We've got a leasing firm that wants to rent paint cells to contract coaters, and they need the arm for it: a floor-standing six-axis painting robot with a rotary bell. Figure 400 a year. Their units run two shifts, get knocked, come back caked in paint and go straight out again. So one fitter with hand tools and a hoist has to be able to change a wrist at the customer's site within half a shift.

It has to reach 2,800 mm from shoulder to wrist with 15 kg on the end, and come back to the same point within 0.5 mm. The three big joints should do at least 140°/s and the wrist joints 300°/s each, all together if the path asks for it. I'd like 280° of swing at the waist, and a wrist that can fold the tool back 120° from the forearm's line to get behind edges. No loose lines round the wrist, they snag and drip. Four colours, changed with nobody in the booth, and one paint being flushed while another sprays. The booth is zone 1, so IEC 60079 applies, plus IP65, and it should be ready to spray five minutes after switch-on.

It bolts to the sole plates they already have, with four M20 anchors on a 432 mm square. The tool face is ISO 9409-1-80-6-M8 so they can swap guns. Supply is 400 V three-phase, with air at 4 and 6 bar. Keep it under 650 kg complete so a small forklift can place it. The arm without its controller must cost us less than 45,000 euros to build. We're a machine shop with a jobbing foundry next door: no money for hard dies, and our taps stop at M36.

The designer's answer:

**Ordinary motors in a zone 1 booth**

The booth decides the shape, so I start there. Flameproof motors on every joint would be heavy, and would eat the 45,000 euros. I use ordinary 400 V servos and put them inside the castings, which are flushed with clean air and held above booth pressure. Base, turret, lower arm and elbow housing become one connected room of about 148 l, an estimate. A 2.2 mm orifice passes some 185 l/min at 4 bar, so five volumes take 5 × 148 / 185 = 4 minutes. Air enters at the elbow and leaves at the base. A flow switch on the exhaust proves the flush, and a 50 Pa switch watches the pressure afterwards. Encoder and valve circuits are intrinsically safe, with a connector whose body is 51 mm from the power one's.

This asks for hollow joints. The three big axes get bought cycloidal reducers with a steel tube through the middle, bored 62 mm for a harness that is 47 mm across in its clamps.

**What the shoulder has to hold**

Two links of 1,400 mm give the reach. With the arm level, I estimate 65 kg of lower arm at 0.6 m, 70 kg of elbow at 1.4 m, 40 kg of forearm and paint gear at 2.0 m, 15 kg of wrist at 2.8 m and the payload at 3.0 m. That is 304 kg m × 9.81 = 2,980 N m. A 28 N m motor through 35.61 × 110/30 = 130.6 gives 3,656 N m before losses, and I rate the axis at 3,100. The margin is 4 %, without a balancer that a rental fitter would have to look after.

So every kilogram beyond the shoulder matters. An iron lower arm would weigh about 2.7 times as much and add several hundred N m, which the drive can't hold. Lower arm, elbow housing and forearm are therefore A356 aluminium, and so is the turret. Only the base is iron, where weight does no harm. At the shoulder's 7,800 N m peak, with the arm pointing over a corner, one anchor sees 7,800 / 0.611 = 12.8 kN.

The lower arm stands on one side of the turret. A fork would need a second bearing at each joint and would block the open side, where I want covers. It is a box 110 mm thick with walls of about 12 mm. The elbow motor is 185 mm long, so it can't lie in the arm and goes into the elbow housing. The arm's covers sit on rubber and carry nothing; the side wall runs on beneath them round drop-shaped openings and takes the twist.

**Thirteen lines through a turning wrist**

Lines outside the wrist are ruled out, so the middle must be free. Three motors at the wrist would fill it, and the purge would have to reach them there. I put them in the elbow housing and drive the wrist through three shafts, one inside the other: 20, 30 and 40 mm outside. Each ends in a pinion beside a hollow spur gear. One bevel pair carries bend round the first corner, and two pairs carry twist round both.

The joints are set at 70° to each other. Two 60° bends would just fold back the 120° asked for; two of 70° give 140°. A liner with a 27 mm bore runs through the 46 mm way. It takes five 6 mm and eight 4 mm lines, 242 of its 573 mm².

With the payload 75 mm ahead of the flange, its lever about the roll axis is at most 0.22 m: 147 N × 0.22 = 32 N m, against a rated 75. At the bend axis it is 22 against 78. With all three wrist joints at 300°/s in the same sense, the twist motor must supply the sum: 900°/s is 150 rpm, × 35.6 = 5,340 rpm of its 6,000.

**Paint on the forearm**

Colour valves outside the booth would leave metres of hose to flush: a 4 mm bore holds 12.6 ml a metre. I carry them on the forearm. The valves need no purge, so the forearm is open: a 76 mm tube for the shafts, a 12 mm web and a rail that takes the manifolds. Valves and fittings are in reach of a spanner. There are two circuits, each with two colours, thinner and air, its own regulator, gear pump and feed to the bell. Twelve 8 mm hoses come up outside the arm through four clamps, with slack for the joints. The clamps cost 40° of the elbow's 330°.

**Making 400 a year**

Without dies, the big pieces are sand castings with 3 mm left for machining and 1° or more of draft on most walls. Flat covers are laser-cut plate, spur gears are hobbed, and all gears are case-hardened. To hold the cost, waist and elbow share one pinion and one centre gear, and all wrist axes use the same motor and gearhead. The encoders' D cell sits behind a plug in the base, because in its sleeve it just passes the largest thread we can tap.

**Building and mending it**

The turret, with its waist drive, goes on the base and is bolted from below. Then come the shoulder drive, the lower arm, the elbow built on a bench, the plate with the wrist and pump motors, the forearm with its shafts, and the wrist as one unit. Harness, covers, paint gear and bell follow. To change a wrist, the fitter takes off the bell, draws the lines back, and undoes eight M6 screws behind the collar. The pinions stay on their shafts, two dowels locate the new wrist, and witness marks reset the zeros.

**Check against the brief**

- Reach: met, 2,800 mm.
- 15 kg: to be tested. The drives hold it on estimated masses, but the shoulder's 4 % is thin. Its moment must be worked out again from weighed parts, and the arm lightened if nothing is left.
- 0.5 mm repeatability: to be tested. The roll mesh alone has 0.06 mm of play at 57 mm radius, 0.23 mm at the payload, and the bend axis's three meshes add up to 0.35 mm. Together they can pass 0.5 mm where the load doesn't hold the teeth to one side, so the play of all six axes must be added up, the return measured in such poses, and the wrist's gears set closer if it passes 0.5 mm. The long roll shaft also winds up, which lets the payload sag about 0.6 mm; that repeats, but bends the path.
- Speeds: met on the wrist, 300°/s together, and at waist and elbow, 160°/s with at most 3,430 of the motors' 4,000 rpm. To be tested at the shoulder: it is geared for 160°/s, but lifting the stretched arm at 140°/s takes 2,980 × 2.44 = 7.3 kW from a 5 kW motor, so it can only do that in bursts. The motor's heating over a spraying cycle must be worked out first; if it's too much, the motor must grow.
- Waist swing: met, 320°.
- Fold-back: met, 140°.
- No loose lines at the wrist: met.
- Four colours: met. One flushing while another sprays: missed for two colours on the same circuit, met for colours on different ones. Both circuits must get all four, and the room for that has to be worked out: twelve valves instead of eight, each hose feeding both circuits because the clamps are full, a larger valve terminal, and more weight.
- IEC 60079 and IP65: to be tested. Plain acetal would hold static charge on the bell's barrel and nut, so both are of static-dissipative acetal, earthed through the bare threads of the bell's elbow. That path must be measured first, then the purge proved with gas samples and the seals with dust and water jets.
- Ready in five minutes: to be tested. It is four by calculation, but 4.9 if the air only just holds the flow switch, at 150 l/min. The room must be measured: above 150 l it needs a larger orifice and a higher switch point.
- Anchors: missed. The holes fit the 432 mm square, but the 32 mm screws end where the sole plates begin and hold nothing. Screws of 60 mm would reach 28 mm in, 1.4 times their diameter, but the firm must first tell us how deep its plates are tapped.
- 400 V and air: met. The servos take 400 V, the purge 4 bar and the air manifold 6 bar.
- Tool face: met in pilot, threads, dowel and rim. A rim of 118 mm would cover the retainer's screw holes, but a gun mount that centres on the rim wouldn't fit. So it has the standard's 100 mm, and the screws pass through six notches that leave 85 % of it.
- Mass: met on estimate, about 550 kg.
- Wrist change in half a shift: to be tested.
- Two shifts, knocks and caked paint: not shown. The life of bearings and gears and the force of a knock on the wrist have to be calculated, and the seals tried under dried paint.
- 45,000 euros and 400 a year: not costed or planned. Purged ordinary servos, sand castings and shared gears and motors serve both, but we need prices for all parts, and the foundry's and our own hours, before release.

Some weak spots remain. Only the waist has a hard stop, and at full speed it fails: its rubber pads are for a slow overrun, not for the roughly 2.2 kJ of such a swing, so the controller must stop the arm. Shock absorbers for that energy and the motor's push must replace the pads, with the dog worked out for their force; some spare swing may go. Shoulder and elbow have no stops, so the controller holds them within safety-rated limits. A waist reducer can only be changed with the arm lifted off the floor. That job needs a steel stand, bolted to the floor and to the base's four anchor holes, which we still have to design. The screws that hold the reducer in the turret can only be reached from the turret's underside. So the lower arm comes off first, and the turret is then hoisted off the base and laid on its back on timbers, so that nobody works under a hanging load. The bell is earthed and not electrostatic, so more paint misses the work.

The model that follows doesn't have the longer anchor screws, the twelve valves, the shock absorbers or the stand yet. We can't release it until all four are in.

design.py (build123d, millimetres) builds the pieces and their assembly, and ends with product, the parts list, where each made piece names the folder of its shop programs. Its other words: bodies: what moves as one, the first standing still; joins: how the copies of a body hold; joints: a tree, each at 0 in the pose drawn; loops: pins that close a linkage; couples: gears, screws, belts and cables; cables: drawn only; order: each copy with the way it comes from, and how far; show: about six seconds of the product at work; stands: false if it is held, hung or bolted down; mounted: what a wall, door or bench holds; yearly: how many are made in a year; spec: the ratings, loads, sizes and flows of such a product; drives: what moves each axis; tools: tool points with their payload. Part 1 of 6:

FILE: design.py
"""Six-axis, air-purged painting robot: 2800 reach, 15 kg payload, hollow wrist, rotary bell."""

from collections import namedtuple
from functools import cache
from math import asin, atan2, cos, degrees, hypot, pi, radians, sin, sqrt, tan

from build123d import *


# ---- Axes and pose
SHOULDER_HEIGHT = 830
ARM_LENGTH = 1400
FOREARM_LENGTH = 1400
WRIST_BEND = 70
KNUCKLE_LENGTH = 106
FLANGE_DISTANCE = 82
WAIST_ANGLE = 32
ARM_LEAN = 20.5
FOREARM_DROOP = 26
KNUCKLE_ANGLE = -128
WAIST_RANGE, SHOULDER_RANGE, WRIST_RANGE = (-160, 160), (-100, 180), 540  # the controller keeps the arm off the floor and, past 160, off the base
ELBOW_RANGE = (-120, 170)  # from the stretched arm; the bare arm has 330, of which the hose clamps take 40

# ---- House sizes
STOCK = 3  # machining allowance on castings
DRAFT = 1.5
LEAD_IN = 0.5
EDGE_BREAK = 0.5  # on cut edges that a hand meets
DOWEL_FLOAT = 1  # each way, in the slot of a second dowel
PLAY = 0.04  # pilots and slip fits; comes off the shaft
PILOT_PLAY = 0.2  # the reducers' large pilots
TIGHT, SNUG = 0.025, 0.015  # pressed bearing rings: N7 bores, m5 shafts
NIP = 0.2  # stays open beside a clamped bearing ring, so that the screws press the ring
SHIM = 0.5  # chosen from 0.3 to 0.7 to set the play of a bevel pair
CORD, CASE_CORD, GROOVE_DEPTH, GROOVE_WIDTH = 2, 3, 0.8, 1.3  # O-rings; their grooves in cords
WASHER = (6.4, 12, 1.6)  # ISO 7089 M6
HARD_WASHERS = {12: (13, 24, 2.5), 16: (17, 30, 3)}  # ISO 7089, 300 HV, under the screws that clamp aluminium to a reducer
COVER_T, PLATE_T, BRACKET_T = 4.76, 6.35, 3.04
Sheet = namedtuple("Sheet", "t r")  # thickness, inner bend radius
SHELF_SHEET, STAND_SHEET, ELBOW_SHEET = Sheet(BRACKET_T, 4), Sheet(COVER_T, 5), Sheet(PLATE_T, 12)
GASKET_T, GASKET_GAP, GASKET_W = 1, 0.8, 24
PITCH = {3: 0.5, 4: 0.7, 5: 0.8, 6: 1, 8: 1.25, 10: 1.5, 12: 1.75, 16: 2, 20: 2.5}
CLEARANCE = {3: 3.4, 4: 4.5, 5: 5.5, 6: 6.6, 8: 9, 10: 11, 12: 13.5, 16: 17.5, 20: 22}
HEAD = {3: 5.5, 4: 7, 5: 8.5, 6: 10, 8: 13, 10: 16, 12: 18, 16: 24, 20: 30}  # ISO 4762
COUNTERBORE = {4: 8, 5: 10, 6: 11, 8: 15, 10: 18, 12: 20, 16: 26, 20: 38}
PORT, PORT_PITCH, PORT_DEPTH = 10, 1, 9  # fluid ports for DIN 3852 studs M10x1, 8 long

# ---- Servo motors
Plug = namedtuple("Plug", "thread pitch d length")  # keyed round connectors with a coupling nut
M12, M17, M23, M40 = Plug(12, 1, 15, 45), Plug(17, 1, 21, 55), Plug(23, 1, 27, 70), Plug(40, 1.5, 46, 100)
PLUG_NUT = 8
Motor = namedtuple("Motor", "frame corner pilot bolt_circle bolt flange stator brake encoder shaft reach plugs swivel", defaults=[(), None])  # swivel: the turn of angled sockets
WAIST_MOTOR = Motor(130, 165, 110, 145, 8, 14, 170, 45, 35, 24, 52, (M23, M17), 0)
SHOULDER_MOTOR = Motor(174, 228, 114.3, 200, 12, 18, 170, 45, 35, 35, 52, (M40, M17), 0)
ELBOW_MOTOR = Motor(130, 165, 110, 145, 8, 14, 115, 40, 30, 24, 52, (M23, M17), 180)
WRIST_MOTOR = Motor(60, 78, 40, 52, 5, 0, 105, 35, 22, 16, 40, (M17, M12))
GEARHEAD_LENGTH, GEARHEAD_RATIO = 72, 20
PUMP_MOTOR = Motor(42, 54, 26, 34, 4, 0, 100, 0, 0, 10, 34)
SOCKET_H = 16
KEYS = {10: (3, 3, 1.8), 16: (5, 5, 3), 20: (6, 6, 3.5), 24: (8, 7, 4), 35: (10, 8, 5), "tube": (6, 4, 2.5)}  # DIN 6885: width, height, depth in the shaft; all thin tubes share one low key

# ---- Hollow cycloidal reducers; z runs from the motor to the output, 0 is the case's seat
Reducer = namedtuple("Reducer", "flange flange_t body behind ahead case_circle case_bolts carrier out_circle out_bolts out_bolt ratio teeth pinion motor")
WAIST = Reducer(347, 30, 296, 30, 72, 322, 12, 250, 200, 9, 16, 34.86, 84, 24, WAIST_MOTOR)
SHOULDER = Reducer(440, 30, 376, 30, 72, 408, 16, 320, 270, 12, 16, 35.61, 110, 30, SHOULDER_MOTOR)
ELBOW = Reducer(250, 22, 208, 18, 55, 229, 8, 176, 140, 9, 12, 36.75, 84, 24, ELBOW_MOTOR)
CASE_BOLT = 12
MAIN_MODULE, WRIST_MODULE, BEVEL_MODULE = 2, 1.5, 2.5
BACKLASH = {MAIN_MODULE: 0.1, WRIST_MODULE: 0.03, BEVEL_MODULE: 0.015}  # comes off each tooth; the wrist's gears follow their gearheads, so they run close
GEAR_ROOM, MOTOR_WALL = 36, 20
INPUT_D, INPUT_BORE, INPUT_CIRCLE, INPUT_BOLTS, INPUT_PROUD = 104, 74, 89, 6, 8
CENTRE_GEAR_W, CENTRE_GEAR_RECESS, CENTRE_GEAR_WEB = 22, 3, 12
TUBE_D, TUBE_BORE, TUBE_FLANGE, TUBE_FLANGE_T, TUBE_CIRCLE, TUBE_SUNK = 70, 62, 100, 5, 86, 12
TUBE_SEAL = (70, 85, 8)
TUBE_WAY = 74
CARRIER_PILOT, OUTPUT_WALL = 4, 24
GREASE_PORT_INSET, GREASE_PORT_ANGLE = 24, 120

# ---- Keyed spur gears; the teeth start at z = 0 and the hub follows
Gear = namedtuple("Gear", "teeth module width bore hub length key key_length screw keyways", defaults=[(0,)])
TWO_KEYS = (0, 180)
SMALL_PINION = Gear(WAIST.pinion, MAIN_MODULE, 25, 24, 42, 40, KEYS[24], 32, 6)
SHOULDER_PINION = Gear(SHOULDER.pinion, MAIN_MODULE, 25, 35, 54, 40, KEYS[35], 32, 6)
MOTOR_GEAR = Gear(44, WRIST_MODULE, 12, 16, 32, 28, KEYS[16], 28, 5)
BEND_SHAFT_GEAR = Gear(48, WRIST_MODULE, 12, 30, 39, 22, KEYS["tube"], 20, 0, TWO_KEYS)
TWIST_SHAFT_GEAR = Gear(48, WRIST_MODULE, 12, 40, 52, 22, KEYS["tube"], 20, 5)
ROLL_PINION = Gear(24, WRIST_MODULE, 12, 20, 31, 27, KEYS[20], 25, 5)
BEND_PINION = BEND_SHAFT_GEAR._replace(teeth=30, hub=40, screw=5)
TWIST_PINION = TWIST_SHAFT_GEAR._replace(teeth=38, hub=49, screw=0)
PAIR_TEETH = 100  # of a pinion and its ring gear together
ROLL_TEETH = PAIR_TEETH - ROLL_PINION.teeth
BEND_GEAR = BEND_PINION._replace(teeth=PAIR_TEETH - BEND_PINION.teeth, bore=80, hub=92)
TWIST_GEAR = TWIST_SHAFT_GEAR._replace(teeth=PAIR_TEETH - TWIST_PINION.teeth, bore=55, hub=69)

# ---- Base; x points to its rear
BASE_PLANS = {  # height: corners of one half
    22: ((266, 152), (125, 228), (-150, 228), (-235, 110)),
    90: ((264, 151), (124, 226), (-147, 226), (-232, 109)),
    280: ((259, 148), (121, 212), (-100, 212), (-205, 90)),
}
BASE_BOTTOM, BASE_TOP = min(BASE_PLANS), max(BASE_PLANS)
BASE_CORNER_R, BASE_EDGE_R, BASE_WALL, BASE_DECK = 34, 16, 13, 18
BASE_SEAT, BASE_BOSS_D = 290, 290
ANCHOR_SPAN, FOOT_SIZE, FOOT_REACH, FOOT_H, FOOT_R = 432, 128, 246, 30, 24
TOOLING_CIRCLE = 232  # holes that hold the casting on its fixture; the reducer covers them
HATCH_D, HATCH_PLATE_D, HATCH_CIRCLE, HATCH_BOLTS, HATCH_FACE = 310, 360, 336, 8, 19
PANEL_X, PANEL_AT, PANEL_W, PANEL_H, PANEL_EDGE = 276, (40, 153), 266, 226, 12
ENTRY_AT, ENTRY_W, ENTRY_H, ENTRY_T, ENTRY_WINDOW = (6, -14), 170, 98, 32, (140, 60)
ENTRY_SLEEVE_L = 105
ENTRY_WAYS = ((-38, -8, 22), (-8, 12, 20), (20, 12, 16), (44, 18, 6))  # across, up, cable diameter
PLUG_AT, PLUG_BOSS_D, PLUG_X, PLUG_D, PLUG_T, PLUG_SQUARE, PLUG_SQUARE_H = (-146, 196), 104, 272, 94, 12, 38, 24
PLUG_THREAD, PLUG_PITCH, PLUG_STEM = 36, 1.5, 20
AIR_INLET_AT, AIR_INLET_X = (-122, 94), 262
STOP_ANGLE, STOP_RADIUS, STOP_DEPTH, STOP_W, STOP_TOP = -35, 250, 44, 96, 332
BUFFER_W, BUFFER_H, BUFFER_T, BUFFER_Z = 36, 44, 24, 307
DOG_W, DOG_H, DOG_SEAT, DOG_REACH, DOG_Z, DOG_FOOT_W, DOG_FOOT_T = 20, 64, 198, 266, 318, 96, 22
DOG_BOLTS, DOG_BOLTS_UP, DOG_SUNK, DOG_DOWEL, DOG_DOWEL_SUNK, DOG_FLAT = (72, 22), 9, 11, (16, 30), 13, 84
BOARD_SIZE, BOARD_T, BOARD_HOLES, BOARD_AT, BOARD_LIFT = (90, 60), 1.6, (80, 50), (-95, -20), 10
BATTERY_L, BATTERY_BOSS_D, BATTERY_WAY = 64, 52, 10  # the cell lies in the bore behind the port plug
EAR, EAR_T = 7, 4  # the lugs of bought boxes
TERMINAL_SIZE, TERMINAL_AT = (70, 120, 60), (0, 35)
SIGNAL_SIZE, SIGNAL_AT = (44, 60, 60), (5, -98)  # more than 50 from the power connector, as IEC 60079-11 asks
PURGE_SIZE, PURGE_AT, PURGE_ORIFICE = (36, 90, 30), (90, -28), 2.2  # the orifice passes 185 l/min at 4 bar: five volumes in four minutes
SWITCH_AT, FLOOR_EARTH_AT = (-75, -105), (60, 100)
EXHAUST_THREAD, EXHAUST_PITCH, EXHAUST_STEM, FLOW_SWITCH_D, FLOW_SWITCH_L = 16, 1.5, 16, 24, 48

# ---- Turret; its origin is where the waist and shoulder axes cross
TURRET_R, TURRET_WALL, TURRET_EDGE_R = 231, 12, 8
TURRET_NEAR, TURRET_FAR, TURRET_RIM = 126, 215, 13
RIM_BOSS_D, RIM_BOSS_H = 16, 22  # behind each of the cover's screws
SHOULDER_SEAT = 135
WAIST_SEAT = BASE_SEAT + WAIST.ahead - SHOULDER_HEIGHT
SKIRT_Y, SKIRT_BOTTOM, SKIRT_EDGE, SKIRT_TOP, SKIRT_R, SKIRT_GAP = 197, -430, -376, -215, 260, 216
PAD_W, PAD_H, PAD_X, PAD_Y, PAD_Z = 92, 66, 172, 203, -381
NECK_D, NECK_BAND_D, NECK_BAND_TOP, NECK_BOTTOM = 392, 408, -480, -525
WAIST_MOTOR_ANGLE, SHOULDER_MOTOR_ANGLE = 20, -125
SHELF_Z, SHELF_W, SHELF_PAD, SHELF_FAR, SHELF_LEG, SHELF_TAB = -222, 58, 234, 150, 42, (84, 80)
SHELF_BOLTS = (25, 125)

# ---- Lower arm; x runs from the shoulder to the elbow, z along their axes
ARM_INNER, ARM_PARTING, ARM_SIDE, ARM_FACE = SHOULDER_SEAT + SHOULDER.ahead, 233, 314, 317
HUB_R, HEAD_R, SHANK_HALF, NECK_BLEND = 222, 128, 153, 290
ARM_EDGE_R, ARM_INNER_EDGE_R, ARM_WALL = 36, 20, 12
HUB_RING_D, HUB_RING_BORE, HUB_RING_END = 454, 432, 168
SHOULDER_COVER_R, SHOULDER_COVER_HALF, SHOULDER_COVER_END, COVER_CORNER_R = 211, 137, 308, 26
ELBOW_COVER_R, ELBOW_COVER_HALF, ELBOW_COVER_END = 116, 122, 1198
SHOULDER_SCREW_R, SHOULDER_SCREW_ANGLES, SHOULDER_SCREWS = 198, (80, 120, 160), ((172, 139), (295, 73))
ELBOW_SCREW_R, ELBOW_SCREW_ANGLE, ELBOW_SCREWS = 104, 68, ((1320, 106), (1210, 62))
ZERO_BLOCK, ZERO_BLOCK_ANGLE, ZERO_BLOCK_Z, ZERO_DOWEL = (12, 22, 26), -70, 186, (3, 8)
ZERO_DOWEL_HOLE = ZERO_DOWEL[1] / 2 + 1
HARNESS_D, HARNESS_Z, HARNESS_CLAMPS_X, HARNESS_BOSS_H = 47, 272, (250, 1250), 9
OPENING_INSET, OPENING_TIP_R = 26, 45  # the openings under the covers

# ---- Elbow housing and forearm; x runs from the elbow to the wrist, y up, z away from the lower arm
HOUSING_NEAR, HOUSING_PARTING, HOUSING_FAR, HOUSING_DRAFT, HOUSING_WALL = -115, -102, 80, 2.5, 8
HOUSING_REAR_X, HOUSING_R, HOUSING_KNEE, HOUSING_FRONT, HOUSING_FRONT_HALF = -68, 160, 150, 258, 131
HOUSING_KNEE_R, HOUSING_EDGE_R, HOUSING_FRONT_WALL, HOUSING_RIM = 160, 10, 26, 18
ELBOW_SEAT, ELBOW_BOSS_D, ELBOW_BOSS_END = ELBOW.ahead - ARM_INNER, 290, -200
ELBOW_ZERO_ANGLE, ELBOW_ZERO_R, ELBOW_ZERO_Z = 187, 135, -180
LID_H, LID_FLANGE, LID_INSET, LID_WALL, LID_R = 40, 8, 21, 6, 22
BRACKET_PAD, BRACKET_PAD_X, BRACKET_PAD_Y, BRACKET_BOLTS = (80, 56), 130, 166, ((110, -72), (150, -72))
MOTOR_PLATE_T, MOTOR_PLATE_HALF, MOTOR_PLATE_Z = 12, 123, (-110, 72)
ROOT = HOUSING_FRONT + MOTOR_PLATE_T
SHAFT_DROP = WRIST_MODULE * PAIR_TEETH / 2
MOTOR_SPREAD = 31
MOTOR_RISE = sqrt((WRIST_MODULE * (MOTOR_GEAR.teeth + BEND_SHAFT_GEAR.teeth) / 2) ** 2 - MOTOR_SPREAD**2)
SHAFT_AT = (-SHAFT_DROP, 0)
BEND_MOTOR_AT, TWIST_MOTOR_AT = (MOTOR_RISE - SHAFT_DROP, MOTOR_SPREAD), (MOTOR_RISE - SHAFT_DROP, -MOTOR_SPREAD)
PUMPS_AT = ((-72, -80), (50, -71))
ROOT_BOLTS = [(y, side * z) for y, z in ((100, 30), (50, 32), (-109, 46)) for side in (1, -1)]
ROOT_DOWELS, ROOT_DOWEL_D, ROOT_DOWEL_DEPTH = ((80, 0), (-70, 56)), 8, 10
PLATE_BOLTS, PLATE_SUNK = ((-11, -88), (64, 58), (-92, 58)), 6.5  # keep the motor plate on when the forearm is off
ROOT_FLANGE_T, ROOT_CASE_L, ROOT_ROOM_L, ROOT_CASE_R, ROOT_ROOM_R = 18, 44, 32, 46, 39.5
BEAM_D, BEAM_BORE, WEB_T, RAIL_W, RAIL_H, RAIL_Y = 76, 56, 12, 44, 24, 58
END_PLATE_X, COLLAR_X, END_PLATE_D, END_PLATE_DROP = 1195, 1210, 240, 8
COLLAR_CIRCLE, COLLAR_BOLT_SPREAD, COLLAR_HOLE_D, COLLAR_HEAD_D, COLLAR_HEAD_SUNK = 214, 10, 7, 10.6, 6
COLLAR_DOWEL_D, COLLAR_DOWEL_DEPTH = 6, 9
WEB_NOTCH, WEB_NOTCH_H, WEB_NOTCH_DEPTH, WEB_BRIDGE = 125, 66, 30, (150, 118, 40)
BEAM_COVER_HOLES, BEAM_COVER_ANGLE, RAIL_SCREW_X = (600, 825, 1050), 22, 1160
GUIDE_D, GUIDE_L, GUIDE_FLANGE, GUIDE_FLANGE_T, GUIDE_SUNK = 54, 48, 74, 2.5, 10
WRIST_BORE = 46
LINER_D, LINER_BORE, LINER_CURVE, LINER_WAY, LINER_COLLAR_T = 32, 27, 60, 38, 3

# ---- Wrist drive shafts, one inside the other
SPACER_L, SPACER_D, COUPLING_L, COUPLING_D, GEARHEAD_SUNK = 67, 62, 59, 34, 7
GEAR_STEP = 2  # between neighbouring gears
BEND_TEETH_X = ROOT + 13
TWIST_TEETH_X = BEND_TEETH_X + GEAR_STEP
TWIST_PINION_X = COLLAR_X + 15
BEND_PINION_X = TWIST_PINION_X + GEAR_STEP + BEND_PINION.length
ROLL_PINION_X = BEND_PINION_X + GEAR_STEP
COUPLING_X = BEND_TEETH_X - BEND_SHAFT_GEAR.length - GEAR_STEP - COUPLING_L
Shaft = namedtuple("Shaft", "d bore start end gear")
ROLL_SHAFT = Shaft(ROLL_PINION.bore, 0, COUPLING_X + COUPLING_L - ROLL_PINION.length, ROLL_PINION_X + ROLL_PINION.length, ROLL_PINION)
BEND_SHAFT = Shaft(BEND_PINION.bore, 22, BEND_TEETH_X - BEND_SHAFT_GEAR.length, BEND_PINION_X, BEND_PINION)
TWIST_SHAFT = Shaft(TWIST_PINION.bore + SNUG, 32, TWIST_TEETH_X, TWIST_PINION_X, TWIST_PINION)

# ---- Bearings and seals: bore, outside, width
SHAFT_BEARING, SLEEVE_BEARING = (40, 62, 12), (55, 72, 9)  # 6908, 6811
REAR_BEARING, FRONT_BEARING = (80, 100, 10), (85, 110, 13)  # 6816, 6817
ROLL_BEARING, BEND_BEARING, IDLER_BEARING, TWIST_BEARING = (140, 156, 8), (110, 126, 8), (60, 76, 8), (60, 90, 13)  # crossed rollers
ROLL_SEAL, BEND_SEAL, TWIST_SEAL, LINER_SEAL = (145, 153, 5), (114, 122, 4), (70, 80, 5), (LINER_D, WRIST_BORE, 7)
ROLL_TRACK_L, BEND_TRACK_L, TWIST_TRACK_L = 12, 8, 11  # hardened rings that the lips run on

# ---- Wrist; depths are measured from the point where two of its axes cross
COLLAR_D, COLLAR_BORE, COLLAR_CAP_T, CAP_CIRCLE, CAP_BOLTS = 176, 150, 14, 165, 8
COLLAR_WALL, COLLAR_FLANGE = 14, 19
ROLL_SHOULDER = 76
ROLL_END = ROLL_SHOULDER + ROLL_BEARING[2]
CAP_PILOT = 2  # how far a bearing cap enters its bore
COLLAR_L = FOREARM_LENGTH - ROLL_SHOULDER + CAP_PILOT - COLLAR_X
GREASE_PLUG_AT, GREASE_PLUG_ANGLE, GREASE_PLUG_R = 62, -128, 100
ROLL_CIRCLE, ROLL_BOLTS, ROLL_FLANGE_T, ROLL_HUB_D, ROLL_NECK_D, ROLL_NECK_L = 129, 8, 12, 118, 94, 27
REAR_BEARING_AT, FRONT_BEARING_AT = 33, 55  # from the roll gear's rear face
BEARING_FLOAT, BEARING_SPACER_FLANGE = 0.5, 3
WRIST_D, WRIST_CURVE, WRIST_CORE, WRIST_END, WRIST_RING_D, WRIST_RING_L, WRIST_BORE_END = 140, 72, 110, 61, 135, 9, 28
RING_NUT_D, RING_NUT_PITCH, RING_NUT_L, RING_NUT_HOLES = 128, 1, 13, 12
KNUCKLE_D, KNUCKLE_CURVE, KNUCKLE_CORE, KNUCKLE_BORE_END = 115, 60, 62, 14
Bevel = namedtuple("Bevel", "teeth outside front floor back bore")
OUTER_BEVEL = Bevel(45, 115, 96, 39.5, 46, 69)
INNER_BEVEL = Bevel(26, 67.5, 53, 24, 44, WRIST_BORE)
BEVEL_CIRCLE, BEVEL_BOLTS, BEVEL_SOCKET, BEVEL_PIN, BEVEL_PIN_AT = 84, 12, 30, (5, 10), 36.5
SLEEVE_END = BEVEL_SOCKET + 0.5
FLANGE_NUT_D, FLANGE_NUT_T, FLANGE_THREAD, FLANGE_PITCH = 74, 4, 58, 1
TWIST_SEAT = INNER_BEVEL.back + FLANGE_NUT_T
RETAINER_SEAT = TWIST_SEAT + TWIST_BEARING[2]
KNUCKLE_END = RETAINER_SEAT + CAP_PILOT
RETAINER_T, RETAINER_CIRCLE, RETAINER_BOLTS = 10, 102, 6
FLANGE_D, FLANGE_T = 100, FLANGE_DISTANCE - RETAINER_SEAT - TWIST_TRACK_L
FLANGE_CIRCLE, FLANGE_BOLTS, FLANGE_BOLT, FLANGE_PILOT, FLANGE_PILOT_L, FLANGE_PIN = 80, 6, 8, 50, 6, 8  # ISO 9409-1-80-6-M8

# ---- Rotary bell
BELL_BEND, BELL_KNEE, BELL_CURVE, BELL_D, BELL_WALL = 60, 74, 72, 140, 8
MOUNT_D, MOUNT_T, MOUNT_GRIP, MOUNT_DOWEL_DEPTH = 132, 12, 6.5, 8
BELL_NUT_D, BELL_NUT_L, BELL_NUT_LIP, BELL_THREAD, BELL_PITCH = 152, 36, 6, 136, 1.5
BELL_BARREL = ((140, 78), (132, 110), (136, 114), (136, 138), (120, 170))  # diameter, distance from the knee
BELL_NOSE = BELL_BARREL[-1][1]
BELL_MOUTH, BARREL_THREAD, BARREL_STEM, BARREL_BORE = 116, 130, 15, 116
SHROUD_THREAD, SHROUD_SOCKET, SHROUD_L, SHROUD_TIP, SHROUD_CURVE = 104, 16, 70, 63, 130
NOZZLE_D, NOZZLE_T, NOZZLE_END = 60, 5, 72
NOZZLE_SEAT, NOZZLE_FOOT, NOZZLE_NECK, NOZZLE_CIRCLE, NOZZLE_HOLE, NOZZLES, NOZZLE_PRESS = 30, 54, 56, 58, 0.8, 24, 0.07
TURBINE_D, TURBINE_L, TURBINE_FLANGE, TURBINE_FLANGE_T, TURBINE_NOSE, TURBINE_PORT_CIRCLE = 60, 80, 78, 6, 12, 48
SPINDLE_D, SPINDLE_FLATS, SPINDLE_THREAD, SPINDLE_THREAD_L, TAPER, TAPER_AT, TAPER_L = 16, 14, 12, 9, 1 / 5, 20, 13
CUP_D, CUP_L, CUP_FLOOR, CUP_HUB, CUP_HUB_L, CUP_DRAW, CUP_GAP = 50, 40, 26, 24, 20, 1, 0.5
SPLASH_D, SPLASH_T, SPLASH_GRIP, SPLASH_CIRCLE, SPLASH_HOLE = 14, 4, 0.05, 9.5, 1.5
BARREL_FLOOR, SHAPING_R, SHAPING_HOLE, NIPPLE_STEM, NIPPLE_H = 150, 43.5, 3, 12, 14

# ---- Paint equipment on the forearm
SLEEVE_D, SLEEVE_BORE, SLEEVE_L, SLEEVE_SUNK = 54, 44, 62, 2
PUMP_X, PUMP_W, PUMP_L, PUMP_BOLTS = ROOT + SLEEVE_L - SLEEVE_SUNK, 62, 78, ((21, 21), (-21, -21))
BLOCK_X, BLOCK_SIZE, BLOCK_BOLTS = PUMP_X + PUMP_L, (60, 68, 90), (22, 68)
BLOCK_WAY, BLOCK_WAY_X, BYPASS_D, BYPASS_SPOT_D, BYPASS_SPOT_DEPTH = 8, 10, 4, 5, 1.6
REGULATOR_SIZE = (44, 48, 42)
MANIFOLD_X, MANIFOLD_SIZE, MANIFOLD_Y = 640, (190, 84, 46), 46
VALVE_PITCH, VALVE_ROWS, VALVE_D, VALVE_H = 33, 48, 26, 16
AIR_BLOCK_X, AIR_BLOCK_SIZE, AIR_BLOCK_Y = 832, (180, 84, 40), 66
AIR_WAYS = {"dump": (-70, -31), "drive air": (-50, -16), "shaping air": (-10, -31), "pilot air": (10, -16)}
AIR_RELIEF_X, AIR_RELIEF_SIZE, AIR_RELIEF_BOLTS = 58, (62, 84, 8), (44, 66)
GALLERY_D, GALLERY_Z, PILOT_OFFSET, PILOT_WAY, PILOT_DRILLED = 9, 20, 9.5, 3, 30
FITTING_D, FITTING_H, PILOT_FITTING_H, COLLET_H = 17, 18, 13, 4
SOLENOIDS_SIZE, SOLENOIDS_AT, SOLENOIDS_PITCH, SOLENOIDS_EAR, WEB_PAD_H = (64, 130, 50), (440, 4), 10, 9, 4  # on the far side of the web
WEB_HOLES, WEB_HOLE_D = ((556, -18), (945, 22)), 12
LINE_CLAMP_X, LINE_CLAMP_D, LINE_CLAMP_H, TUNNEL_D, TUNNEL_Z = 1005, 25, 18, 28, 20.5
GLAND_AT, GLAND_THREAD, GLAND_PITCH, GLAND_H = (100, 56), 12, 1.5, 22

# ---- Hose clamps; x runs along the hoses, the origin is the middle of the bundle
HOSE_D, HOSE_COLUMNS, HOSE_ROWS = 8, 6, 2
CLAMP_L, CLAMP_W, CLAMP_WINDOW, CLAMP_FLOOR, CLAMP_BOLTS = 44, 86, (49, 15.4), 8.8, 74  # each hose is squeezed by 0.3
CAP_SCREWS = (30, 72)
CLAMP_UNDER = CLAMP_WINDOW[1] / 2 + CLAMP_FLOOR
STAND_H, STAND_NOSE, STAND_WEB, STAND_TOE, STAND_BOLTS = 68, 45, 55, 88, ((-12, -78), (12, -78))
CLAMP_PLATE, CLAMP_PLATE_BOLTS = (75, 226), (55, 206)
ARM_CLAMPS = ((395, -12, 12), (1050, 12, -15))  # along the arm, the plate's shift across it, the clamp's turn
ARM_CLAMP_Y = 10
HOSE_PLANE = ARM_FACE + PLATE_T + STAND_H
TURRET_CLAMP, TURRET_CLAMP_ANGLE = (262, -264), 126
ELBOW_CLAMP = (342, 178, -328)
ELBOW_TAB = (76, 78)
ELBOW_BRACKET_PLAN = ((304, -236, 6), (270, -226, 12), (250, -160, 50), (92, -120, 8), (92, -50, 8), (255, -50, 60), (325, -120, 60), (380, -220, 20))

# ---- Where the links stand
FLIP = Rot(180, 0, 0)
BASE_AT = Rot(0, 0, -WAIST_ANGLE)
TURRET_AT = Pos(0, 0, SHOULDER_HEIGHT)
ARM_AT = TURRET_AT * Location(Plane.XZ) * Rot(0, 0, 90 + ARM_LEAN)
FOREARM_AT = ARM_AT * Pos(ARM_LENGTH, 0, 0) * Rot(0, 0, 90 + FOREARM_DROOP - ARM_LEAN) * FLIP
BENT = Rot(0, -WRIST_BEND, 0)
ROLL_AT = FOREARM_AT * Location(Plane.YZ.offset(FOREARM_LENGTH))
BEND_AT = ROLL_AT * BENT
KNUCKLE_AT = BEND_AT * Pos(0, 0, KNUCKLE_LENGTH) * Rot(0, 0, KNUCKLE_ANGLE)
TWIST_AT = KNUCKLE_AT * BENT
FLANGE_AT = TWIST_AT * Pos(0, 0, FLANGE_DISTANCE)
BELL_AT = FLANGE_AT * Pos(0, 0, BELL_KNEE) * Rot(0, 0, 180)
BELL_BENT = Rot(0, -BELL_BEND, 0)
NOSE_AT = BELL_AT * BELL_BENT * Pos(0, 0, BELL_NOSE)

# ---- Seats and faces, each in its own casting; z points out of the face, but into the link at the reducers' outputs
WAIST_FACE = Pos(0, 0, WAIST_SEAT) * Rot(0, 0, WAIST_MOTOR_ANGLE) * FLIP
SHOULDER_FACE = Location(Plane.XZ.offset(SHOULDER_SEAT)) * Rot(0, 0, SHOULDER_MOTOR_ANGLE)
ELBOW_FACE = Pos(0, 0, ELBOW_SEAT) * Rot(0, 0, 180) * FLIP
BASE_OUTPUT = Pos(0, 0, BASE_SEAT) * FLIP
SHOULDER_OUTPUT, ELBOW_OUTPUT = Pos(0, 0, ARM_INNER), Pos(ARM_LENGTH, 0, ARM_INNER)
HATCH = Pos(0, 0, HATCH_FACE) * FLIP
PANEL = Location(Plane.YZ.offset(PANEL_X)) * Pos(*PANEL_AT)
PLUG_FACE = Location(Plane.YZ.offset(PLUG_X)) * Pos(*PLUG_AT)
AIR_INLET = Location(Plane.YZ.offset(AIR_INLET_X)) * Pos(*AIR_INLET_AT)
BUFFER_FACES = [Rot(0, 0, STOP_ANGLE) * Pos(STOP_RADIUS, side * STOP_W / 2, BUFFER_Z) * Rot(-90 * side, 0, 0) for side in (1, -1)]
DOG_FACE = Rot(0, 0, STOP_ANGLE + 180) * Pos(0, 0, DOG_Z - SHOULDER_HEIGHT) * Location(Plane.YZ.offset(DOG_SEAT))
TURRET_BACK = Pos(0, TURRET_FAR, 0) * Rot(0, 0, 180) * Location(Plane.XZ)
SHELF_FACE = Pos(0, 0, SHELF_Z - SHELF_LEG + 14) * Location(Plane.YZ.offset(SHELF_PAD))
ZERO_BLOCK_FACE = Rot(0, 0, ZERO_BLOCK_ANGLE) * Pos(0, 0, ZERO_BLOCK_Z) * Location(Plane.YZ.offset(HUB_RING_D / 2 - 2))
ELBOW_ZERO_FACE = Rot(0, 0, ELBOW_ZERO_ANGLE) * Pos(0, 0, ELBOW_ZERO_Z) * Location(Plane.YZ.offset(ELBOW_ZERO_R))
BRACKET_FACES = [Pos(x, BRACKET_PAD_Y, z) * Rot(-90, 0, 0) for x, z in BRACKET_BOLTS]
GREASE_FACE = Rot(0, 0, GREASE_PLUG_ANGLE) * Pos(GREASE_PLUG_R, 0, GREASE_PLUG_AT) * Rot(0, 90, 0)
BEAM_COVER_FACES = [Pos(x, -SHAFT_DROP, 0) * Rot(180 - BEAM_COVER_ANGLE, 0, 0) * Pos(0, 0, BEAM_D / 2) for x in BEAM_COVER_HOLES]

UP = (Align.CENTER, Align.CENTER, Align.MIN)
DOWN = (Align.CENTER, Align.CENTER, Align.MAX)
CUT = Mode.SUBTRACT


# ---- Places and patterns
def lift(z):
    return Pos(0, 0, z)


def turn(angle):
    return Rot(0, 0, angle)


def station(x, at=(0, 0)):
    """A place in the forearm whose z points to the wrist, x up."""
    return Location(Plane.YZ.offset(x)) * Pos(*at)


def polar(radius, angle):
    return radius * cos(radians(angle)), radius * sin(radians(angle))


def circle_of(d, count, z=0, first=None):
    """Places on a bolt circle; it straddles the x axis unless the first angle is given."""
    first = 180 / count if first is None else first
    return [Pos(*polar(d / 2, first + 360 * k / count), z) for k in range(count)]


def corners_of(w, h, z=0):
    return [Pos(x * w / 2, y * h / 2, z) for x in (1, -1) for y in (1, -1)]


def both_sides(points, z=0):
    return [Pos(x, side * y, z) for x, y in points for side in ((1, -1) if y else (1,))]


def radial(radius, z, angles):
    """Places on a cylinder, looking outward."""
    return [turn(angle) * Pos(radius, 0, z) * Rot(0, 90, 0) for angle in angles]


def on(place, places, z=0):
    return [place * p * lift(z) for p in places]


THIRDS = (0, 120, 240)
ANCHORS = corners_of(ANCHOR_SPAN, ANCHOR_SPAN, FOOT_H - 1)
TOOLING_HOLES = circle_of(TOOLING_CIRCLE, WAIST.out_bolts, BASE_SEAT, first=0)
HATCH_HOLES = circle_of(HATCH_CIRCLE, HATCH_BOLTS)
PANEL_HOLES = [Pos(x * (PANEL_W / 2 - PANEL_EDGE), y * (PANEL_H / 2 - PANEL_EDGE)) for x in (-1, 0, 1) for y in (-1, 0, 1) if x or y]
ENTRY_HOLES = corners_of(ENTRY_W / 2, ENTRY_H - 18)
TURRET_COVER_INSET = 7
TURRET_SCREW_R = TURRET_R - TURRET_COVER_INSET - GASKET_W / 2
TURRET_SCREW_LOW = SKIRT_BOTTOM + TURRET_R - TURRET_SCREW_R
TURRET_COVER_HOLES = (
    [Pos(*polar(TURRET_SCREW_R, 36 * k)) for k in range(6)]
    + [Pos(side * TURRET_SCREW_R, TURRET_SCREW_LOW * k / 3.3) for side in (1, -1) for k in (1, 2, 3)]
    + [Pos(TURRET_SCREW_R * k * 0.65, TURRET_SCREW_LOW) for k in (-1, 0, 1)]
)
SHOULDER_COVER_HOLES = both_sides([*(polar(SHOULDER_SCREW_R, a) for a in SHOULDER_SCREW_ANGLES), *SHOULDER_SCREWS])
ELBOW_COVER_HOLES = on(Pos(ARM_LENGTH, 0), both_sides([(ELBOW_SCREW_R, 0), polar(ELBOW_SCREW_R, ELBOW_SCREW_ANGLE)])) + both_sides(ELBOW_SCREWS)
LID_EDGE = 9
LID_SCREW_R = HOUSING_R - LID_EDGE - 10
LID_HOLES = on(Pos(HOUSING_REAR_X, 0), both_sides([polar(LID_SCREW_R, a) for a in (105, 155)])) + both_sides([(15, LID_SCREW_R), (128, LID_SCREW_R), (238, 76)])
COLLAR_HOLES = [Pos(-END_PLATE_DROP, 0) * p for side in (1, -1) for p in circle_of(COLLAR_CIRCLE, 4, first=45 + side * COLLAR_BOLT_SPREAD)]
CLAMP_HOLES = both_sides([(0, CLAMP_BOLTS / 2)])
CLAMP_PLATES = [Pos(x, shift, ARM_FACE) for x, shift, _ in ARM_CLAMPS]
STANDS_ON_PLATE = [Pos(0, ARM_CLAMP_Y - shift, PLATE_T) * turn(angle) for _, shift, angle in ARM_CLAMPS]
STAND_HOLES = [Pos(*p) for p in STAND_BOLTS]
STAND_RELIEFS = [hole for carrier, stand in zip(CLAMP_PLATES, STANDS_ON_PLATE) for hole in on(carrier * stand, STAND_HOLES, -PLATE_T)]
HARNESS_BOSSES = [Pos(x, 0, ARM_INNER + ARM_WALL + HARNESS_BOSS_H) for x in HARNESS_CLAMPS_X]
TURRET_HARNESS_BOSS = Pos(TURRET_R - TURRET_WALL - 2 - HARNESS_BOSS_H, 160, -105) * Rot(0, -90, 0)
HARNESS_CLAMP_H = HARNESS_Z - HARNESS_BOSSES[0].position.Z
ARM_TOOLING_HOLES = both_sides([(x, 25) for x in HARNESS_CLAMPS_X], ARM_INNER + ARM_WALL)  # hold the casting on its fixture, and are plugged
TURRET_EARTH = SHOULDER_FACE * Pos(-110, 0, 2 - SHOULDER.behind - GEAR_ROOM - MOTOR_WALL) * FLIP
ARM_EARTH = SHOULDER_OUTPUT * Pos(*polar(SHOULDER.out_circle / 2, 30), OUTPUT_WALL + 2)
HOUSING_EARTH = ELBOW_FACE * Pos(5, 84, 4 - ELBOW.behind - GEAR_ROOM - MOTOR_WALL) * FLIP
TURRET_CLAMP_PLACE = Location(Plane.XZ.offset(HOSE_PLANE)) * Pos(*TURRET_CLAMP) * turn(TURRET_CLAMP_ANGLE)
RAIL_FACE = -RAIL_W / 2
MANIFOLD_PLACE = Pos(MANIFOLD_X, MANIFOLD_Y, RAIL_FACE) * FLIP
AIR_BLOCK_PLACE = Pos(AIR_BLOCK_X, AIR_BLOCK_Y, RAIL_FACE) * FLIP
MANIFOLD_HOLES = [Pos(side * (MANIFOLD_SIZE[0] / 2 - 14), MANIFOLD_Y - RAIL_Y) for side in (1, -1)]
AIR_BLOCK_HOLES = [Pos(x, AIR_BLOCK_Y - RAIL_Y) for x in (-80, 14)]
VALVE_SEATS = [Pos((k - 1.5) * VALVE_PITCH, side * VALVE_ROWS / 2, MANIFOLD_SIZE[2]) for k in range(4) for side in (-1, 1)]
PILOT_PORTS = [Pos(p.position.X, p.position.Y - PILOT_OFFSET) * FLIP for p in VALVE_SEATS]
AIR_SEATS, AIR_OUTLETS = [Pos(*at, AIR_BLOCK_SIZE[2]) for at in AIR_WAYS.values()], [Pos(*at) * FLIP for at in AIR_WAYS.values()]
WEB_FACE = lift(WEB_T / 2)
WEB_WAYS = [WEB_FACE * Pos(x, y) for x, y, *_ in (*WEB_HOLES, *[(MANIFOLD_PLACE * p).position for p in PILOT_PORTS[1::2]])]
SOLENOIDS_PLACE, SOLENOIDS_HOLES = WEB_FACE * Pos(*SOLENOIDS_AT, WEB_PAD_H) * turn(-90), both_sides([(0, SOLENOIDS_SIZE[1] / 2 + SOLENOIDS_EAR)])
LINE_CLAMP_FACE, FOREARM_EARTH = WEB_FACE * Pos(LINE_CLAMP_X, 0, WEB_PAD_H), WEB_FACE * Pos(890, -20, WEB_PAD_H)
RAIL_SCREW = Pos(RAIL_SCREW_X, RAIL_Y, RAIL_FACE + 1) * FLIP
BLOCK_FACES = [Pos(BLOCK_X + x, y, z + BLOCK_SIZE[1] / 2) * FLIP for y, z in PUMPS_AT for x in BLOCK_BOLTS]
FOREARM_PADS = [lift(RAIL_FACE) * FLIP, *BLOCK_FACES[::2]]
ZERO_DOWELS, ZERO_MARKS = both_sides([(0, ZERO_BLOCK[2] / 2 - 4)]), both_sides([(0, ZERO_BLOCK[2] / 2 - 3)], ZERO_BLOCK[0])

# ---- Witness marks. Those of two links meet with the waist at zero, the arm upright, the forearm level and the wrist's bends in one plane
MARK_D, MARK_DEPTH = 2, 1.5
BASE_MARKS = [turn(STOP_ANGLE) * Pos(STOP_RADIUS - STOP_DEPTH / 2 + 6, 0, STOP_TOP)]
TURRET_MARKS = radial(NECK_BAND_D / 2, STOP_TOP + 4 - SHOULDER_HEIGHT, [STOP_ANGLE]) + on(Location(Plane.XZ), radial(TURRET_R - 2.2, TURRET_NEAR - 14, [90 + ZERO_BLOCK_ANGLE]))
ARM_MARKS = on(Pos(ARM_LENGTH, 0), radial(HEAD_R + 1, ARM_PARTING - 3, [90 - ELBOW_ZERO_ANGLE]))
COLLAR_MARKS = radial(COLLAR_D / 2 + 2, COLLAR_L - 4, [90])
WRIST_MARKS = radial(WRIST_D / 2, -56, [90]) + on(BENT, radial(WRIST_RING_D / 2, WRIST_END - WRIST_RING_L + 2, [90]))
KNUCKLE_MARKS = radial(KNUCKLE_D / 2, -36, [270]) + on(BENT, radial(KNUCKLE_D / 2, KNUCKLE_END - 4, [0]))
FLANGE_MARKS = radial(FLANGE_D / 2, FLANGE_DISTANCE - FLANGE_T + 2, [0])


# ---- Sketches and features that many pieces share
def rounded(*corners):
    """A polygon of (x, y, corner radius)."""
    with BuildSketch() as outline:
        Polygon(*[corner[:2] for corner in corners], align=None)
        for x, y, radius in corners:
            if radius:
                fillet(outline.vertices().sort_by_distance((x, y, 0))[0], radius)
    return outline.sketch


def half_section(*points):
    """The section of a round body, through (diameter, z)."""
    return Plane.XZ * rounded(*[(d / 2, z, 0) for d, z in points])


def stepped(start, outside, inside=()):
    """The section of a turned piece: steps of (diameter, z where it ends), each edge with a lead-in."""
    sides = []
    for steps in (outside, inside or [(0, outside[-1][1])]):
        starts = [start] + [end for _, end in steps]
        sides.append([(d / 2, z) for (d, end), begin in zip(steps, starts) for z in (begin, end)])
    points = [Vector(*p) for p in sides[0] + sides[1][::-1]]
    with BuildSketch(Plane.XZ) as section:
        Polygon(*points, align=None)
        for before, corner, after in zip(points[-1:] + points, points, points[1:] + points[:1]):
            a, b = corner - before, after - corner
            if corner.X and a.cross(b).Z > 0 and min(a.length, b.length) > 2.5 * LEAD_IN:
                chamfer(section.vertices().sort_by_distance(corner)[0], LEAD_IN)
    return section.sketch


def round_body(*points):
    """A solid of revolution through (diameter, z), closed on its axis."""
    with BuildPart() as body:
        revolve(half_section((0, points[0][1]), *points, (0, points[-1][1])), Axis.Z)
    return body.part


def drill(places, d, depth, above=0):
    with Locations(*[p * lift(above) for p in places]):
        Cylinder(d / 2, depth + above, align=DOWN, mode=CUT)


def tap(places, size, depth, pitch=None, through=False):
    """Tapped holes; a blind one is drilled three pitches deeper."""
    pitch = pitch or PITCH[size]
    drill(places, size, depth)
    if not through:
        drill(places, round(size - pitch + 0.01, 1), depth + 3 * pitch)


def counterbore(places, size, depth, sunk):
    drill(places, CLEARANCE[size], depth)
    drill(places, COUNTERBORE[size], sunk)


def dowel_slot(places, d):
    """The outline of a dowel's slot at the second place; it points at the first, where a dowel or pilot locates."""
    first, second = places
    with BuildSketch(Plane(second.position, first.position - second.position, Plane(second).z_dir)) as slot:
        SlotOverall(d + 2 * DOWEL_FLOAT, d)
    return slot.sketch


def dowel_seats(places, d, depth):
    """A reamed hole locates the piece and a slot clocks it, so that both dowels go in whatever their distance."""
    drill(places[:1], d, depth)
    extrude(dowel_slot(places, d), -depth, mode=CUT)


def rims(piece, place):
    """The outlines of the flat faces that lie in the plane of a place and look along its z axis, without the floors of holes."""
    plane = Plane(place)
    return [face.outer_wire() for face in piece.faces().filter_by(GeomType.PLANE)
            if face.normal_at().dot(plane.z_dir) > 0.9999 and abs(plane.to_local_coords(face.center()).Z) < 0.01 and face.area > 100]


def break_edges(piece, *places):
    chamfer(list(dict.fromkeys(edge for place in places for rim in rims(piece, place) for edge in rim.edges())), EDGE_BREAK)


def witness(places):
    drill(places, MARK_D, MARK_DEPTH, above=1)


def zero_block_seat(face, height):
    with Locations(face):
        Box(80, height, 5, align=UP, mode=CUT)
    tap([face], 5, 12, through=True)
    drill(on(face, ZERO_DOWELS), ZERO_DOWEL[0], ZERO_DOWEL_HOLE)


def washer_seat(places, depth, sunk):
    """Holes for M6 screws whose heads bear on washers."""
    drill(places, CLEARANCE[6], depth)
    drill(places, WASHER[1] + 1, sunk + WASHER[2])


def face_groove(place, bore):
    """The groove of an O-ring of that bore."""
    middle, width, depth = bore + CORD, GROOVE_WIDTH * CORD, GROOVE_DEPTH * CORD
    add(place * lift(-depth) * ring(middle - width, middle + width, depth), mode=CUT)


def bend_of(d, curve, angle):
    """A pipe bend between the z axis and that axis turned toward -x."""
    run = curve * tan(radians(angle / 2))
    with BuildPart() as bend:
        with BuildSketch(Plane.XY.offset(-run)):
            Circle(d / 2)
        revolve(axis=Axis((-curve, 0, -run), (0, -1, 0)), revolution_arc=angle)
    return bend.part, run


def tooth_half_angle(teeth, module, radius):
    """Half a tooth's thickness at that radius, in radians: a 20 degree involute, less backlash."""
    pressure = radians(20)
    base = teeth * module / 2 * cos(pressure)
    roll = sqrt(max(radius / base, 1) ** 2 - 1)
    return (pi / 2 - BACKLASH[module] / module) / teeth + tan(pressure) - pressure - roll + atan2(roll, 1)


def rim_bore(teeth, module):
    return module * (teeth - 2.5) - 1


def toothed_rim(teeth, module, blank=False):
    """The rim of a spur gear that has a tooth on its x axis; blank leaves it as turned."""
    pitch_r, step = teeth * module / 2, 360 / teeth
    root, tip = pitch_r - 1.25 * module, pitch_r + module
    inside = Wire.make_circle(rim_bore(teeth, module) / 2 - 2 * LEAD_IN)
    if blank:
        return Face(Wire.make_circle(tip), [inside])
    low = max(root, pitch_r * cos(radians(20)))
    flank = [(r, degrees(tooth_half_angle(teeth, module, r))) for r in (low, 0.6 * low + 0.4 * tip, tip)]
    foot, crest = flank[0][1], flank[2][1]
    with BuildLine(mode=Mode.PRIVATE) as tooth:
        for side in (-1, 1):
            ThreePointArc(*[polar(r, side * angle) for r, angle in flank])
            if low > root:
                Line(polar(root, side * foot), polar(low, side * foot))
        Line(polar(tip, -crest), polar(tip, crest))
        Line(polar(root, foot), polar(root, step - foot))
    return Face(Wire([turn(k * step) * edge for k in range(teeth) for edge in tooth.edges()]), [inside])


def keyway_reach(bore, key):
    _, height, sunk = key
    return bore / 2 + height - sunk + 0.2


def keyway(bore, key, length, angles=(0,)):
    with Locations(*map(turn, angles)):
        Box(keyway_reach(bore, key), key[0], length, align=(Align.MIN, Align.CENTER, Align.MIN), mode=CUT)


def keyseat(d, key, length, z):
    width, height, sunk = key
    with BuildPart() as seat:
        with BuildSketch(Plane.YZ.offset(d / 2 - sunk)):
            with Locations((0, z)):
                SlotOverall(length, width, rotation=90)
        extrude(amount=height)
    return seat.part


def plate(outline, thickness, holes=(), size=6):
    """A flat piece with clearance holes."""
    with BuildPart() as piece:
        extrude(outline, thickness)
        drill(on(lift(thickness), holes), CLEARANCE[size], thickness)
    return piece.part


def cover(outline, thickness, holes):
    """A plate whose outer edge is broken."""
    with BuildPart() as piece:
        add(plate(outline, thickness, holes))
        break_edges(piece, lift(thickness))
    return piece.part


def gasket(outline, holes, width=GASKET_W):
    """A flat gasket; outline(inset) gives its edges."""
    return plate(outline(0) - outline(width), GASKET_T, holes)


def reducer_room(r, mouth_d, mouth):
    """The cored room for a reducer's case, its gears, the cable tube and the motor's pilot."""
    floor, offset = -r.behind - GEAR_ROOM, motor_offset(r)
    inside = floor - MOTOR_WALL - 4 * STOCK
    with BuildPart() as room:
        add(round_body((mouth_d, mouth), (mouth_d, STOCK), (r.body - 2 * STOCK, STOCK), (r.body - 3 * STOCK, floor), (TUBE_WAY - 2 * STOCK, floor), (TUBE_WAY - 2 * STOCK, inside)))
        with Locations((offset, 0, inside)):
            Cylinder(r.motor.pilot / 2 - STOCK, floor + 1 - inside, align=UP)
            Cylinder(MAIN_MODULE * (r.pinion / 2 + 3), -r.behind - 1 - inside, align=UP)
    return room.part


def motor_offset(r):
    return MAIN_MODULE * (r.teeth + r.pinion) / 2


def motor_seat(r):
    return Pos(motor_offset(r), 0, -r.behind - GEAR_ROOM - MOTOR_WALL)


def motor_boss(r):
    return motor_seat(r) * round_body((r.motor.corner - 7, -STOCK), (r.motor.corner - 7, 1), (r.motor.corner + 3, 2), (r.motor.corner + 3, 32))


def grease_ports(r):
    """Fill and vent, in the floor of the gear room."""
    return both_sides([polar(r.body / 2 - GREASE_PORT_INSET, GREASE_PORT_ANGLE)], -r.behind - GEAR_ROOM)


def machine_reducer_seat(face, r, faced_d):
    """Face, pilot bore, seal seat, grease ports and tapped holes for a reducer, and the seat of its motor."""
    floor, seat = -r.behind - GEAR_ROOM, face * motor_seat(r) * FLIP
    add(face * round_body((faced_d, STOCK + 1), (faced_d, 0), (r.body + 2, 0), (r.body, -1), (r.body, -r.behind - 2)), mode=CUT)
    drill([face * lift(floor)], TUBE_SEAL[1], TUBE_SEAL[2], above=1)
    drill([face * lift(floor)], TUBE_WAY, MOTOR_WALL + STOCK + 1)
    tap(on(face, circle_of(r.case_circle, r.case_bolts)), CASE_BOLT, 26)
    tap(on(face, grease_ports(r)), 8, MOTOR_WALL, through=True)
    drill([seat], r.motor.corner - 5, 0, above=STOCK + 1)
    drill([seat], r.motor.pilot, MOTOR_WALL + 1)
    tap(on(seat, circle_of(r.motor.bolt_circle, 4)), r.motor.bolt, MOTOR_WALL + 2)


def machine_output_seat(face, r, spot_d):
    """Pilot recess and spot-faced bolt holes for a reducer's output; z points into the link."""
    add(face * round_body((r.carrier + 60, -CARRIER_PILOT - STOCK - 1), (r.carrier + 60, -CARRIER_PILOT + 1), (r.carrier + 1, -CARRIER_PILOT + 1), (r.carrier, -CARRIER_PILOT + 1.5), (r.carrier, 0)), mode=CUT)
    heads = on(face, circle_of(r.out_circle, r.out_bolts, OUTPUT_WALL))
    drill(heads, CLEARANCE[r.out_bolt], OUTPUT_WALL)
    drill(heads, spot_d, 0, above=STOCK + 1)

# ======== Base
def base_plan(height, inset=0):
    half = BASE_PLANS[height]
    plan = rounded(*[(x, y, BASE_CORNER_R) for x, y in half], *[(x, -y, BASE_CORNER_R) for x, y in half[::-1]])
    return offset(plan, -inset, mode=Mode.PRIVATE) if inset else plan


def panel_outline(inset=0):
    with BuildSketch() as outline:
        RectangleRounded(PANEL_W - 2 * inset, PANEL_H - 2 * inset, 10)
    return outline.sketch


def hatch_outline(inset=0):
    with BuildSketch() as outline:
        Circle(HATCH_PLATE_D / 2 - inset)
    return outline.sketch


@cache
def base_outside():
    plans = [lift(z) * base_plan(z) for z in BASE_PLANS]
    with BuildPart() as body:
        loft(plans, ruled=True)
        fillet(body.edges().group_by(Axis.Z)[-1], BASE_EDGE_R)
        with BuildSketch(Plane.XY.offset(BASE_BOTTOM)) as feet:
            with GridLocations(2 * FOOT_REACH - FOOT_SIZE, 2 * FOOT_REACH - FOOT_SIZE, 2, 2):
                RectangleRounded(FOOT_SIZE, FOOT_SIZE, FOOT_R)
        extrude(amount=FOOT_H - BASE_BOTTOM, taper=DRAFT)
        extrude([-foot for foot in feet.sketch.faces()], BASE_BOTTOM + STOCK, taper=DRAFT)
        add(round_body((BASE_BOSS_D + 2, BASE_TOP - 1), (BASE_BOSS_D, BASE_SEAT + CARRIER_PILOT + STOCK - 1)))
        add(round_body((HATCH_PLATE_D + 4, HATCH_FACE - STOCK), (HATCH_PLATE_D + 6, BASE_BOTTOM + 1)))
        with BuildSketch(Plane(turn(STOP_ANGLE) * Pos(STOP_RADIUS, 0, BASE_TOP - 2 * BASE_EDGE_R))):
            RectangleRounded(STOP_DEPTH, STOP_W + 3 * STOCK, 6)
        extrude(amount=STOP_TOP - BASE_TOP + 2 * BASE_EDGE_R, taper=DRAFT)
    return body.part


def base_bosses():
    """The connector pad and the plug's boss, which a core forms."""
    with BuildPart() as bosses:
        extrude(PANEL * lift(STOCK) * panel_outline(-1), -80)
        add(PLUG_FACE * round_body((PLUG_BOSS_D, STOCK), (PLUG_BOSS_D + 4, -45), (PLUG_BOSS_D - 12, -70), (PLUG_BOSS_D - 50, -85)))
    return bosses.part


@cache
def base_room():
    levels = (BASE_BOTTOM + BASE_DECK, sorted(BASE_PLANS)[1], BASE_TOP - BASE_DECK + 1)
    plans = [lift(z) * base_plan(height, BASE_WALL) for z, height in zip(levels, BASE_PLANS)]
    with BuildPart() as room:
        loft(plans, ruled=True)
        add(round_body((HATCH_D, 0), (HATCH_D + 3, levels[0] + 1)))
        add(round_body((TUBE_WAY + 4, levels[2] - 1), (TUBE_WAY + 2, BASE_SEAT + 10)))
        extrude(PANEL * lift(2 * STOCK) * panel_outline(GASKET_W), -70)
        add(PLUG_FACE * round_body((BATTERY_BOSS_D + 4, 0), (BATTERY_BOSS_D, -PLUG_STEM - BATTERY_L - 8)), mode=CUT)
    return room.part


def make_base():
    with BuildPart() as base:
        add(base_outside())
        add(base_bosses())
        add(base_room(), mode=CUT)
        split(bisect_by=Plane.XY)
        drill(ANCHORS, CLEARANCE[20], FOOT_H)
        drill(ANCHORS, COUNTERBORE[20], 0, above=2)
        machine_output_seat(BASE_OUTPUT, WAIST, COUNTERBORE[WAIST.out_bolt])
        drill(TOOLING_HOLES, CLEARANCE[6], OUTPUT_WALL + STOCK)
        drill([HATCH], HATCH_PLATE_D + 8, 0, above=HATCH_FACE + 1)
        tap(on(HATCH, HATCH_HOLES), 6, 12)
        extrude(PANEL * panel_outline(-2), STOCK + 1, mode=CUT)
        tap(on(PANEL, PANEL_HOLES), 6, 13)
        drill([PLUG_FACE], PLUG_D + 1, 0, above=STOCK + 1)
        tap([PLUG_FACE], PLUG_THREAD, PLUG_STEM + 4, PLUG_PITCH)
        drill([PLUG_FACE], PLUG_THREAD - PLUG_PITCH, PLUG_STEM + BATTERY_L)
        drill([PLUG_FACE], BATTERY_WAY, PLUG_STEM + BATTERY_L + 9)
        drill([AIR_INLET], 30, 0, above=5)
        tap([AIR_INLET], 16, BASE_WALL + 4, through=True)
        with Locations(*BUFFER_FACES):
            Box(STOP_DEPTH + 4, 2 * (STOP_TOP - BUFFER_Z), 2 * STOCK, align=UP, mode=CUT)
        tap(BUFFER_FACES, 8, 16)
        witness(BASE_MARKS)
    return base.part


def make_floor_plate():
    with BuildPart() as floor:
        add(plate(hatch_outline(), PLATE_T, HATCH_HOLES))
        tap(on(lift(PLATE_T), BOARD_POSTS), 3, PLATE_T, through=True)
        tap(on(lift(PLATE_T), EQUIPMENT_HOLES + PURGE_HOLES), 5, PLATE_T, through=True)
        tap([Pos(*FLOOR_EARTH_AT, PLATE_T)], 6, PLATE_T, through=True)
        tap([Pos(*SWITCH_AT, PLATE_T)], PORT, PLATE_T, PORT_PITCH, through=True)  # the switch compares the housings with the booth
    return floor.part


BOARD_POSTS = on(Pos(*BOARD_AT), corners_of(*BOARD_HOLES))
CONNECTORS = ((Pos(*SIGNAL_AT) * turn(90), SIGNAL_SIZE), (Pos(*TERMINAL_AT), TERMINAL_SIZE))
EQUIPMENT_HOLES = [p for place, size in CONNECTORS for p in on(place, both_sides([(0, size[1] / 2 + EAR)]))]
PURGE_BOLTS = both_sides([(11, PURGE_SIZE[1] / 2 - 8)])
PURGE_HOLES = on(Pos(*PURGE_AT), PURGE_BOLTS)
PURGE_PORT = Pos(-4, 0, PURGE_SIZE[2])


def make_floor_gasket():
    return gasket(hatch_outline, HATCH_HOLES)


def make_connector_plate():
    with BuildPart() as panel:
        add(cover(panel_outline(), PLATE_T, PANEL_HOLES))
        with BuildSketch():
            with Locations(ENTRY_AT):
                RectangleRounded(*ENTRY_WINDOW, 5)
        extrude(amount=PLATE_T, mode=CUT)
        tap(on(Pos(*ENTRY_AT, PLATE_T), ENTRY_HOLES), 6, PLATE_T, through=True)
        tap([EXHAUST_AT], EXHAUST_THREAD, PLATE_T, EXHAUST_PITCH, through=True)
    return panel.part


def make_connector_gasket():
    return gasket(panel_outline, PANEL_HOLES)


def make_port_plug():
    top = PLUG_T + PLUG_SQUARE_H
    with BuildPart() as plug:
        revolve(stepped(-PLUG_STEM, [(PLUG_THREAD, -4), (PLUG_THREAD - 2.4, 0), (PLUG_D, PLUG_T), (PLUG_SQUARE + 12, top)]), Axis.Z)
        with BuildSketch(Plane.XY.offset(PLUG_T)):
            Circle(PLUG_SQUARE)
            Rectangle(PLUG_SQUARE, PLUG_SQUARE, mode=CUT)
        extrude(amount=PLUG_SQUARE_H, mode=CUT)
    return plug.part


def make_purge_manifold():
    with BuildPart() as block:
        Box(*PURGE_SIZE, align=UP)
        drill(on(lift(PURGE_SIZE[2]), PURGE_BOLTS), CLEARANCE[5], PURGE_SIZE[2])
        tap([PURGE_PORT, PURGE_INLET], PORT, PORT_DEPTH + 1, PORT_PITCH)
        drill([PURGE_PORT], PURGE_ORIFICE, 20)
        drill([PURGE_INLET], 7, 50)
    return block.part


PURGE_INLET = Pos(-4, -PURGE_SIZE[1] / 2, 10) * Rot(90, 0, 0)


def make_backup_board():  # keeps the absolute encoders alive from the battery
    with BuildPart() as board:
        Box(*BOARD_SIZE, BOARD_T, align=UP)
        drill(corners_of(*BOARD_HOLES, BOARD_T), 3.2, BOARD_T)
    return board.part


# ======== Turret
def turret_outline(inset=0, corner=14):
    radius, bottom = TURRET_R - inset, SKIRT_BOTTOM + inset
    with BuildSketch() as outline:
        with BuildLine():
            ThreePointArc((radius, 0), (0, radius), (-radius, 0))
            FilletPolyline((-radius, 0), (-radius, bottom), (radius, bottom), (radius, 0), radius=corner)
        make_face()
    return outline.sketch


def turret_cover_outline(inset=0):
    return turret_outline(TURRET_COVER_INSET + inset)


def skirt_hollow(inset=0):
    """What lies outside the flare between the shoulder face and the skirt."""
    near, edge, far = inset - TURRET_NEAR, inset - SKIRT_Y, -2 * SKIRT_Y
    with BuildSketch(Plane.YZ) as hollow:
        with BuildLine():
            RadiusArc((near, SKIRT_TOP), (edge, SKIRT_EDGE - inset / 2), SKIRT_R)
            Polyline((edge, SKIRT_EDGE - inset / 2), (far, SKIRT_BOTTOM), (far, 2 * TURRET_R), (near, 2 * TURRET_R), (near, SKIRT_TOP))
        make_face()
    return hollow.sketch
